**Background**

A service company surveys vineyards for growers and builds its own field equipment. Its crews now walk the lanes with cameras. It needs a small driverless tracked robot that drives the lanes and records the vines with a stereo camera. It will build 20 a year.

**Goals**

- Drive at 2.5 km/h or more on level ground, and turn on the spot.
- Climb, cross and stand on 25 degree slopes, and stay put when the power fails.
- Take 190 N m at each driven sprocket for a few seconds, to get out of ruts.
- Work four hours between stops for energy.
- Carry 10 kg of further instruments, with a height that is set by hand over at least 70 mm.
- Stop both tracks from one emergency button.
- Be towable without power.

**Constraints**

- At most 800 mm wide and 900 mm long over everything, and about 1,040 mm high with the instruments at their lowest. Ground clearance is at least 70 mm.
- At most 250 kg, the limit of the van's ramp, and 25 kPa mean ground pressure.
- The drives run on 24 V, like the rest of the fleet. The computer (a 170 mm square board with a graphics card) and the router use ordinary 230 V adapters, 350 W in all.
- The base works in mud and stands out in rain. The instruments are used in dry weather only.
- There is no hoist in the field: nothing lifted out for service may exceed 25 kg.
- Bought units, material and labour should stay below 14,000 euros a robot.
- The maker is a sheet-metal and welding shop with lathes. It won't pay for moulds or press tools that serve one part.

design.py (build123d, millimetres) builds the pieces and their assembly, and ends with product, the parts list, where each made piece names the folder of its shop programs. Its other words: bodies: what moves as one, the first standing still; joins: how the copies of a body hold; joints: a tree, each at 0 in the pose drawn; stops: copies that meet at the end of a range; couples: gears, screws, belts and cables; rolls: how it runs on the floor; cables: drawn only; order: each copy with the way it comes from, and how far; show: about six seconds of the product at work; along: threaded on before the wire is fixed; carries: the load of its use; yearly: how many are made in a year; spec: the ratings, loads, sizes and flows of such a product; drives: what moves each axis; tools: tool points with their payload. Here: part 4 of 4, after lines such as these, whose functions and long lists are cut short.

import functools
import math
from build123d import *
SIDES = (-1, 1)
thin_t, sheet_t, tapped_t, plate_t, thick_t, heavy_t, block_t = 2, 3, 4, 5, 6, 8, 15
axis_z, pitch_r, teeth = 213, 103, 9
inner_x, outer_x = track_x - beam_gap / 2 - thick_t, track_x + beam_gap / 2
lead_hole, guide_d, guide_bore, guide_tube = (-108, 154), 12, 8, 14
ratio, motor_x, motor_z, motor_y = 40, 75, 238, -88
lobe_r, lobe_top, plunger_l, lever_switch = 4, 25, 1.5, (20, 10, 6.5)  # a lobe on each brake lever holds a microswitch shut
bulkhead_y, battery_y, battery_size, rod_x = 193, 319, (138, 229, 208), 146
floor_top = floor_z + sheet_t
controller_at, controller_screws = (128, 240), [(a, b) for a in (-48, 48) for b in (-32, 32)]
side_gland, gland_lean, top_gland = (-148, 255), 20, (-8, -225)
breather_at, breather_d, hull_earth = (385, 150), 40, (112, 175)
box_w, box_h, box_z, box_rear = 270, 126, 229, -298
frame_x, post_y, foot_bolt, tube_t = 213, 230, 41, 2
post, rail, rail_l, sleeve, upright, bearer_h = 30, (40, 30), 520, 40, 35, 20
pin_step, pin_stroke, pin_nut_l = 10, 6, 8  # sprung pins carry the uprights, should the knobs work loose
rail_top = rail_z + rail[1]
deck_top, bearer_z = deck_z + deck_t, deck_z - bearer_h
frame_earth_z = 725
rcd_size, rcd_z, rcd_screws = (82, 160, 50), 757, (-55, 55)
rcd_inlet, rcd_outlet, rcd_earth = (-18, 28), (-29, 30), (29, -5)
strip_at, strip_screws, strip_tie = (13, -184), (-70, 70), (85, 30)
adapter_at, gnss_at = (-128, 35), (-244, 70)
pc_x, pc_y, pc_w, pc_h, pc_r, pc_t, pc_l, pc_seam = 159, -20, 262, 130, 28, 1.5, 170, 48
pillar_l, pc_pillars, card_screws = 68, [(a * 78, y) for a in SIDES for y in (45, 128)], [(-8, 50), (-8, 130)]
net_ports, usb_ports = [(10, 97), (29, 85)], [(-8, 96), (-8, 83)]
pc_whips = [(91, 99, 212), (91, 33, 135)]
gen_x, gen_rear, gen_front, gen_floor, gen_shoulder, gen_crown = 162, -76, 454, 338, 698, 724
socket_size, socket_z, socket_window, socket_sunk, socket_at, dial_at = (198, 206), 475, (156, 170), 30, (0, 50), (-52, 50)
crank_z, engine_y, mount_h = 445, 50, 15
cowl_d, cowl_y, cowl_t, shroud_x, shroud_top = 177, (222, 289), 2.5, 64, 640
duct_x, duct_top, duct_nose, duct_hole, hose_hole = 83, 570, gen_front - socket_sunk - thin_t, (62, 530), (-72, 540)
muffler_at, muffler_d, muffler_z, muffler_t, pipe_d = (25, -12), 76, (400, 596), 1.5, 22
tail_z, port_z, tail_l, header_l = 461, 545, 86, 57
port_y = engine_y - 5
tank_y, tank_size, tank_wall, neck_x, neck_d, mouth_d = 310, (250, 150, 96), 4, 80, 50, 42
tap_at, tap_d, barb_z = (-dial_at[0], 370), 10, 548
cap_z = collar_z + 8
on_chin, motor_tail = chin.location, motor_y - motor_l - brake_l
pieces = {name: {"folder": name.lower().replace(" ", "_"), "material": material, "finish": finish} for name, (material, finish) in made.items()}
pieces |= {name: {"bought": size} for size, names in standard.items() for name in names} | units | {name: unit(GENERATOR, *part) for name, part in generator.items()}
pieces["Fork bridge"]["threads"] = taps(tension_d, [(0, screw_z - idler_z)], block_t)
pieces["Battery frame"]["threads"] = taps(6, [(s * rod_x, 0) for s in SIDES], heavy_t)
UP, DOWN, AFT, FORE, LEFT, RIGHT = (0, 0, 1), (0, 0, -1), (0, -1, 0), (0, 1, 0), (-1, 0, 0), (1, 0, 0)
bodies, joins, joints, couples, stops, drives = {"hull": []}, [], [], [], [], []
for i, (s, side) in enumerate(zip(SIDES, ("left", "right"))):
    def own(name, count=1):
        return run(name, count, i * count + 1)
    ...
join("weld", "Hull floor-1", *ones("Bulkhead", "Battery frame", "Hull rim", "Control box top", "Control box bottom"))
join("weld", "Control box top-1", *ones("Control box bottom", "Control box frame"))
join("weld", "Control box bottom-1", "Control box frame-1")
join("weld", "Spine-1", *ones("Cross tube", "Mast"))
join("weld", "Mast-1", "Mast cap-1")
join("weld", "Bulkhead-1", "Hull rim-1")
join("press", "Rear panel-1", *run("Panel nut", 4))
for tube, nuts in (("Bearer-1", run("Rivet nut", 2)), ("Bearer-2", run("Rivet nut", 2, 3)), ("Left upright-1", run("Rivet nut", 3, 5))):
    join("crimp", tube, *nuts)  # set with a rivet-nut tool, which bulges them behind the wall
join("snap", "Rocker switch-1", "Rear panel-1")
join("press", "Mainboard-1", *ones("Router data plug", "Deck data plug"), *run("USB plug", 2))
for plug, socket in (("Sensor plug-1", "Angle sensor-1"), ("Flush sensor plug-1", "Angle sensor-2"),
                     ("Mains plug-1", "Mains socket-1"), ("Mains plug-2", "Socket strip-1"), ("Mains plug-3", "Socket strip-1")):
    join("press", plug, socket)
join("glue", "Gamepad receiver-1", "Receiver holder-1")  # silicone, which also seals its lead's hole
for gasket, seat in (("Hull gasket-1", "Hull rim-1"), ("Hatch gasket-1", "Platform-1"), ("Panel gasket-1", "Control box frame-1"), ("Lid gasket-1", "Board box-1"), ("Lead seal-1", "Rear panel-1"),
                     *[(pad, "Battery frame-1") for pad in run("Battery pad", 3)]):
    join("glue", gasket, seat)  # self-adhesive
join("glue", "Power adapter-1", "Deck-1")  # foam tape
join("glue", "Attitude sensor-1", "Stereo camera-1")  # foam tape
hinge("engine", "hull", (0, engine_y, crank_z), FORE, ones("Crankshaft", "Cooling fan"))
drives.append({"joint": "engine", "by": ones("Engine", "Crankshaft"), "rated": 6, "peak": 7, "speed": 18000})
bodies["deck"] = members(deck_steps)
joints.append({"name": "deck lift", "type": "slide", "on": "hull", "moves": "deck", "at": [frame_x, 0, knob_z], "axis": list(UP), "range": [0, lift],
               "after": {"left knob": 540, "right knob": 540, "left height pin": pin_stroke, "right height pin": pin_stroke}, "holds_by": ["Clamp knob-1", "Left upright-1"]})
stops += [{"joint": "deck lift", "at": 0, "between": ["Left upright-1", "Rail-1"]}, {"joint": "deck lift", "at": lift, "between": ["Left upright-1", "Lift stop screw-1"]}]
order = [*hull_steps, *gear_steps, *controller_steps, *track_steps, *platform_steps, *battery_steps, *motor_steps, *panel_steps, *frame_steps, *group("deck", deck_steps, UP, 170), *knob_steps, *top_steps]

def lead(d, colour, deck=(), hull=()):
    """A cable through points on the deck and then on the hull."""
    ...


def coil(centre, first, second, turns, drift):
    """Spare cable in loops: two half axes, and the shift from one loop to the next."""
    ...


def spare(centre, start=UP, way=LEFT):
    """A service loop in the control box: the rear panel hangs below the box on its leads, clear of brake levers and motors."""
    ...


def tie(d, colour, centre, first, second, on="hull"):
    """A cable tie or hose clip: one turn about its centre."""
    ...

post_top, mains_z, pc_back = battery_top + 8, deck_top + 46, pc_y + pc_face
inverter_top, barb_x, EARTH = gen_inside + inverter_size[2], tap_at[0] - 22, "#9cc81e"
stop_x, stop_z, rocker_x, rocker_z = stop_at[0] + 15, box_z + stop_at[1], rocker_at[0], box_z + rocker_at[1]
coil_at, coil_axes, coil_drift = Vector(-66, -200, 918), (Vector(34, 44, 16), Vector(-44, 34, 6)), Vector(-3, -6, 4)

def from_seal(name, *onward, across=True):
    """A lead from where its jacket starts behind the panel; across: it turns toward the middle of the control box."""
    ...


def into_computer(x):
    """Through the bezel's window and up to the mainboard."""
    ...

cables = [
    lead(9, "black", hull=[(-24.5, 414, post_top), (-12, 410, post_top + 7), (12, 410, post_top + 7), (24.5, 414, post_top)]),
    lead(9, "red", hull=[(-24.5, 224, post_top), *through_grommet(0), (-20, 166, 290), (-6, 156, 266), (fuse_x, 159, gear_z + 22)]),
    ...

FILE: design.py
for s, side in zip(SIDES, ("Left", "Right")):
    for k, colour in enumerate(("black", "brown", "blue")):
        y, x = controller_at[0] - 48 + 24 * k, motor_x + 12 - 12 * k
        cables.append(lead(6, colour, hull=[(s * 122, y, 268), (s * (108 - 8 * k), y - 4, 276 + 3 * k), (s * (x + 6), y - 30 - 10 * k, 290), (s * x, 20, 294), (s * x, -70, 303), (s * x, -100, 304), (s * x, -116, 297), (s * x, -120, motor_z + 48)]))
    if s < 0:
        to_brake = from_seal("Left brake", *spare((40, -284, 265), DOWN), (-1, -273, 251))
        to_wall = from_seal("Left angle", (17, -278, 256), *spare((-58, -284, 263)), (-112, -252, 276), (-125.5, -222, 260))
        to_bus = from_seal("Left CAN", *spare((62, -283, 198)), (29, -266, 221))
        to_switch = [(-42, -264, 183), *spare((-1, -249, 203), DOWN, RIGHT), (26, -259, 193), (18, -274, 229)]
    else:
        to_brake = from_seal("Right brake", (103, -289, 246), *spare((93, -289, 265), DOWN), (73, -278, 252), (67, -269, 267), across=False)
        to_wall = from_seal("Right angle", (117, -284, 236), (90, -269, 201), (24, -267, 184), (12, -264, 220), (40, -260, 255), (93, -248, 270), (123, -221, 268), across=False)
        to_bus = from_seal("Right CAN", (62, -269, 229), *spare((38, -269, 207)))
        to_switch = [(-76, -273, 194), *spare((-56, -278, 220), DOWN, RIGHT), (-18, -274, 206), (18, -268, 229)]
    at_switch = (s * (motor_x - lever_switch[0] / 2), motor_tail - 3, motor_z + lobe_top + 7)
    to_sensor = [(-330, -98, 158), (-338, -66, 190), (-344, -22, 224), (-341, 0, axis_z + 11)] if s < 0 else [(320, -99, 157), (320, -70, 184), (323, -42, 212), (328, -22, 223), (328, -7, 224), (324, 0, axis_z + 11)]
    cables += [
        lead(4, "white", hull=[*to_brake, (s * motor_x, -240, 285), (s * motor_x, -227, motor_z + 38)]),
        lead(4, "grey", hull=[(s * (motor_x - 20), -252, motor_z), (s * 32, -248, 230), (s * 21, -215, 214), (s * 21, -90, 208), (s * 24, 60, 204), (s * 46, 84, 204), (s * 94, 104, 207), (s * 122, 114, 209)]),
        lead(4, "green", hull=[*to_bus, (s * 9 + 2, -236, 218 + 2 * s), (s * 10, -90, 218), (s * 14, 66, 216), (s * 40, 94, 216), (s * 96, 118, 215), (s * 122, 128, 209)]),
        lead(4, "yellow", hull=[(stop_x, -268, stop_z - 7), *to_switch, at_switch]),
        lead(4, "yellow", hull=[at_switch, (s * 48, -245, 273), (s * 29, -228, 266), (s * 22, -190, 236), (s * 22, 56, 230), (s * 42, 94, 228), (s * 98, 132, 223), (s * 122, 142, 209)]),
        # the elbow holds this lead against the hull's side, 14 mm and more from the track
        lead(6, "grey", hull=[*to_wall, (s * 125.5, -168, 256), (s * 134, -152, 255), (s * 152, *side_gland), (s * 165, *side_gland), (s * 171, -145, 247), (s * 171, -135, 219), (s * 173, -126, 195),
                              (s * 181, -114, 168), (s * 192, -109, 156.5), *[(s * x, *lead_hole) for x in (inner_x - 2, inner_x + 10, outer_x - 4, outer_x + thick_t + 2)], *to_sensor]),
    ]
cables += [
    # inside the generator: alternator, socket, and the fuel hose with its two clips
    lead(6, "black", hull=[(56, 190, 484), (68, 204, 500), (70, 230, 526), *[(duct_hole[0], cowl_y[1] + dy, duct_hole[1]) for dy in (-24, 4)], (54, 330, 506), (46, 344, inverter_top)]),
    lead(6, "black", hull=[(0, 370, inverter_top), (0, 374, 496), (0, 384, 520), (0, gen_front - socket_sunk - 24, socket_z + socket_at[1])]),
    lead(10, "black", hull=[(barb_x, tap_at[1], barb_z), (0, 366, barb_z), (-50, 338, 544), *[(hose_hole[0], cowl_y[1] + dy, hose_hole[1]) for dy in (12, -12)], (-75, 230, 540), (-80, 196, 540), (-80, engine_y + 128, crank_z + 95)]),
    tie(1, "steel", (barb_x + 2, tap_at[1], barb_z), (0, 5.5, 0), (0, 0, 5.5)),
    tie(1, "steel", (-80, engine_y + 126, crank_z + 95), (5.5, 0, 0), (0, 0, 5.5)),
    # earth: charger to hull, breaker box to deck frame
    lead(3, EARTH, hull=[(90, 150, floor_top + 55), (96, 160, 152), (104, 178, 156), (hull_earth[0], bulkhead_y - 1.5, hull_earth[1] - 12)]),
    lead(3, EARTH, deck=[(-195, -42, 735), (-187, -39, 742), *[(rcd_earth[0] - frame_x, y, rcd_z + rcd_earth[1]) for y in (-30, -25, 2, 7)], (-183, 20, 740), (-186, 16, 708), (-191, 4, 703), (-frame_x + upright / 2 + 1.5, 0, frame_earth_z - 12)]),
    # generator to breaker, close round the shell, tied along the rail, and with a bight for the lift; breaker to strip, with a drip loop; strip to adapter; strip to charger
    lead(7, "white", deck=[(-224, -45.5, rcd_z - 42), *[(rcd_inlet[0] - frame_x, -45.5, rcd_z - dz) for dz in (62, 72, 102, 108)], (-240, -44, 600), (-246, -24, 548), (-246, 30, 520)],
         hull=[(-243, 58, 466), (-241, 80, 424), (-241, 114, 412), (-241, 144, 436), (-240, 162, 472), (-228, 186, 484), *[(-frame_x, y, rail_top + 4) for y in (215, 235, 250)], (-196, 330, 490), (-169, 416, 504), (-150, 448, 512), (-118, 459.5, 518), (-90, 461, 522), (-72, 459.5, 524), (-54, 442, 525),
               (-34, gen_front - socket_sunk + 12, socket_z + socket_at[1])]),
    *[tie(2, "black", (-frame_x, y, rail_top - 11), (23.5, 0, 0), (0, 0, 21)) for y in (210, 250)],
    # in the breaker box the outgoing cord is stripped to its cores; live and neutral are drawn
    *[lead(2.8, colour, deck=[(x, -46, rcd_z + 42), (x - 3, -47, 812), (x / 2 - 121, -49, 821), (k - 241, -51, 812), (k - 242, -50, 798), (k - 242, -43, 789), (rcd_outlet[0] - frame_x + k, -32, rcd_z + rcd_outlet[1])])
      for colour, x, k in (("brown", -216, 1.5), ("blue", -204, -1.5))],
    lead(7, "black", deck=[*[(rcd_outlet[0] - frame_x, y, rcd_z + rcd_outlet[1]) for y in (-32, -26, 4, 10)], (-240, 38, 774), (-214, 52, 758), (-186, 34, 770),
                           (-166, -16, 796), (-156, -90, 826), (-166, -150, 846), (-166, -166, 880), (-150, -190, 902), (-116, -190, 892), (-85, -184, 892)]),
    lead(7, "black", deck=[(11, -162, mains_z), (-10, -140, 928), (-30, -100, 922), *coil((-70, -6, 922), (0, -66, 0), (-84, 0, 0), 3.5, (2, 6, 7)), (-40, 118, 930), (-70, 160, 905), (-110, 156, 896), (-120, 125, 894)]),
    lead(7, "black", deck=[(strip_at[0] - 21 - 34, strip_at[1], mains_z), (-52, -172, 930), *coil(coil_at, *coil_axes, 3.5, coil_drift)[:-1], (-96, -262, 900), (-98, -268, 860), (-108, -170, 780), (-114, -96, 718)],
         hull=[(-156, -72, 696), (-178, -20, 640), (-188, 28, 580), (-210, 34, 536), (-244, 10, 526), (-228, -30, 505), (-184, -22, 492), (-182, 22, 488), (-240, 28, 486), (-258, -20, 482), (-256, -90, 464), (-242, -200, 436),
               (-230, -248, 403), (-221, -254, 364), (-193, -284, 336), (-157, -300, 318), (-112, -280, 302), (-76, -234, 303), (top_gland[0] - 38, top_gland[1], box_z + box_h / 2 + 11)]),
    lead(7, "black", hull=[(*top_gland, box_z + box_h / 2 - 6), (-6, -216, 256), (0, -180, 226), (0, -110, 196), (0, -60, 174), (0, 0, 144), (0, 50, 120), (0, 83, 112)]),
    # deck: 19 V, data and USB; riser and 12 V from the mainboard to the graphics card
    *[lead(d, "black", deck=[(pc_x + 46, pc_y + y, deck_top + 30), (pc_x + 60, pc_y + y, deck_top + 36), (pc_x + 66, pc_y + y, deck_top + 52), (pc_x + 66, pc_y + y, deck_top + pc_t + pillar_l)]) for d, y in ((2, 70), (4, 100))],
    lead(5, "black", deck=[(-110, -55, 894), (-100, -84, 900), (-40, -100, 930), (40, -110, 944), (96, -92, 934), *into_computer(-50)]),
    *[lead(3, colour, deck=[(-173, 90 + k, 900), (-190, 120 + k, 916), (-250, 130 + k, 914), (-288, 104, 908), (-262, 96 + k, 902), (-208, 60 + k, 912), (-200 + k, 20, 900), (-204 + k, -4, 890)]) for colour, k in (("red", 0), ("red", 12))],
    lead(5, "#3c8ce0", deck=[(pc_x + net_ports[1][0], pc_back - 38, deck_top + net_ports[1][1]), (196, -126, 938), (217, -152, 905), (236, -166, 867), (238, -150, 825), (232, -80, 728), (242, -40, 640)],
         hull=[(240, -40, 560), (202, -90, 494), (187, -140, 466), (174, -170, 416), (148, -195, 367), (96, -215, 334), (36, -240, 331), (2, -290, 348), (-4, -312, 340), (-4, -313, 319), (-4, -313, 300), (-4, -313, 262)]),
    lead(5, "white", deck=[(pc_x + net_ports[0][0], pc_back - 38, deck_top + net_ports[0][1]), (180, -125, 956), (203, -158, 919), (219, -182, 880),
                           *[p for k in range(6) for p in coil((222 - 30 * math.cos(k * 0.5), -176, 826 - 34 * math.sin(k * 0.5)), (30 * math.cos(k * 0.5), 0, 34 * math.sin(k * 0.5)), (20 * math.sin(k * 0.5), -12, -20 * math.cos(k * 0.5)), 5 / 6, (0, 0, 0))],
                           (214, -196, 850), (180, -214, 880), (120, -218, 890), (70, -214, 920), (23, -170, 938), (-9, -100, 932), (-100, -72, 920), (-160, -64, 920), (-181, -50, 896)]),
    lead(5, "black", deck=[(pc_x + usb_ports[0][0], pc_back - 36, deck_top + usb_ports[0][1]), (126, -120, 974), (54, -110, 980), (-10, -40, 950), (-30, 120, 912), (-76, 190, 946), (-82, 205, 988), (-44, 205, 1012), (0, 206, 996), (14, 223.5, 982)]),
    lead(4, "black", deck=[(pc_x + usb_ports[1][0], pc_back - 36, deck_top + usb_ports[1][1]), (124, -118, 950), (70, -120, 946), (10, -60, 930), (10, 120, 930), (22, 200, 950), (18, 214, 996), (10, 228, 1004)]),
    lead(4, "black", deck=[(gnss_at[0] + 15, gnss_at[1], deck_top + 8), (-196, 50, 884), (-182, -20, 914), (-170, -100, 906), (-200, -160, 884), (-182, -196, 880), (-150, -150, 884), (-110, -110, 884), (40, -100, 890), (100, -84, 912), *into_computer(-34)]),
    *[lead(2, "grey", deck=[(pc_x + x, pc_back + 7, deck_top + z), (pc_x + x, pc_back + 20, deck_top + z), (pc_x + 92, pc_back + 36, deck_top + 82), (pc_x + 80, pc_back + 44, deck_top + 72)]) for x, z, _ in pc_whips],
    lead(4, "black", deck=[(-286, -40, 908), (-310, -40, 917), (-340, -40, 919), (-366, -40, 916)]),
    lead(4, "black", deck=[(pc_x + pc_w / 2 + 2, -52, 922), (295, -78, 912), (296, -90, 880), (295, -90, 828)]),
    tie(3, "black", (strip_tie[0], strip_at[1], deck_top + 14), (0, strip_tie[1] + 1, 0), (0, 0, 27), "deck"),
    *[tie(2, "white", coil_at + spoke + coil_drift * 1.5, coil_drift * 2.3, spoke.normalized() * 6, "deck") for spoke in (coil_axes[0], coil_axes[1] / 2 - coil_axes[0] * 0.85)],
    *[tie(3, "white", (-frame_x - 3, -post_y - 4, z), (22, 0, 0), (0, 23, 0)) for z in (372, 428)],
]

product = {
    "name": "Tracked vineyard survey robot",
    "yearly": 20,
    "pieces": pieces,
    "bodies": bodies,
    "joins": joins,
    "joints": joints,
    "stops": stops,
    "couples": couples,
    "drives": drives,
    "rolls": {"along": list(FORE), "wheels": [["left sprocket", "Sprocket-1"], ["right sprocket", "Sprocket-2"]]},
    "tools": [{"on": "Deck-1", "at": [0, 60, deck_top], "payload_kg": 10}],
    "carries": [{"on": ["Deck-1"], "newtons": 100}],
    "cables": cables,
    "order": order,
    "show": [{"move": {"left knob": 540, "right knob": 540, "left height pin": pin_stroke, "right height pin": pin_stroke}, "seconds": 0.5}, {"move": {"deck lift": 70}, "seconds": 0.8},
             {"move": {"left knob": 0, "right knob": 0, "left height pin": 0, "right height pin": 0}, "seconds": 0.4},
             {"move": {"roll": 900, "engine": 3600}, "seconds": 2.6, "steady": True}, {"move": {"roll": 0, "engine": 7200}, "seconds": 2.2, "steady": True}],
    "spec": {"grams": 200000, "size": [None, None, 1040], "volts": 24,
             "loads": [{"joint": f"{side} sprocket", "newton_metres": 190} for side in ("left", "right")],
             "flows": [{"of": "petrol", "in": [neck_x, tank_y, cap_z], "out": [barb_x, tap_at[1], barb_z], "bore": 3},
                       {"of": "exhaust gas", "in": [muffler_at[0], port_y - 3, port_z], "out": [muffler_at[0], 3 - tail_l, tail_z], "bore": 16}]},
}
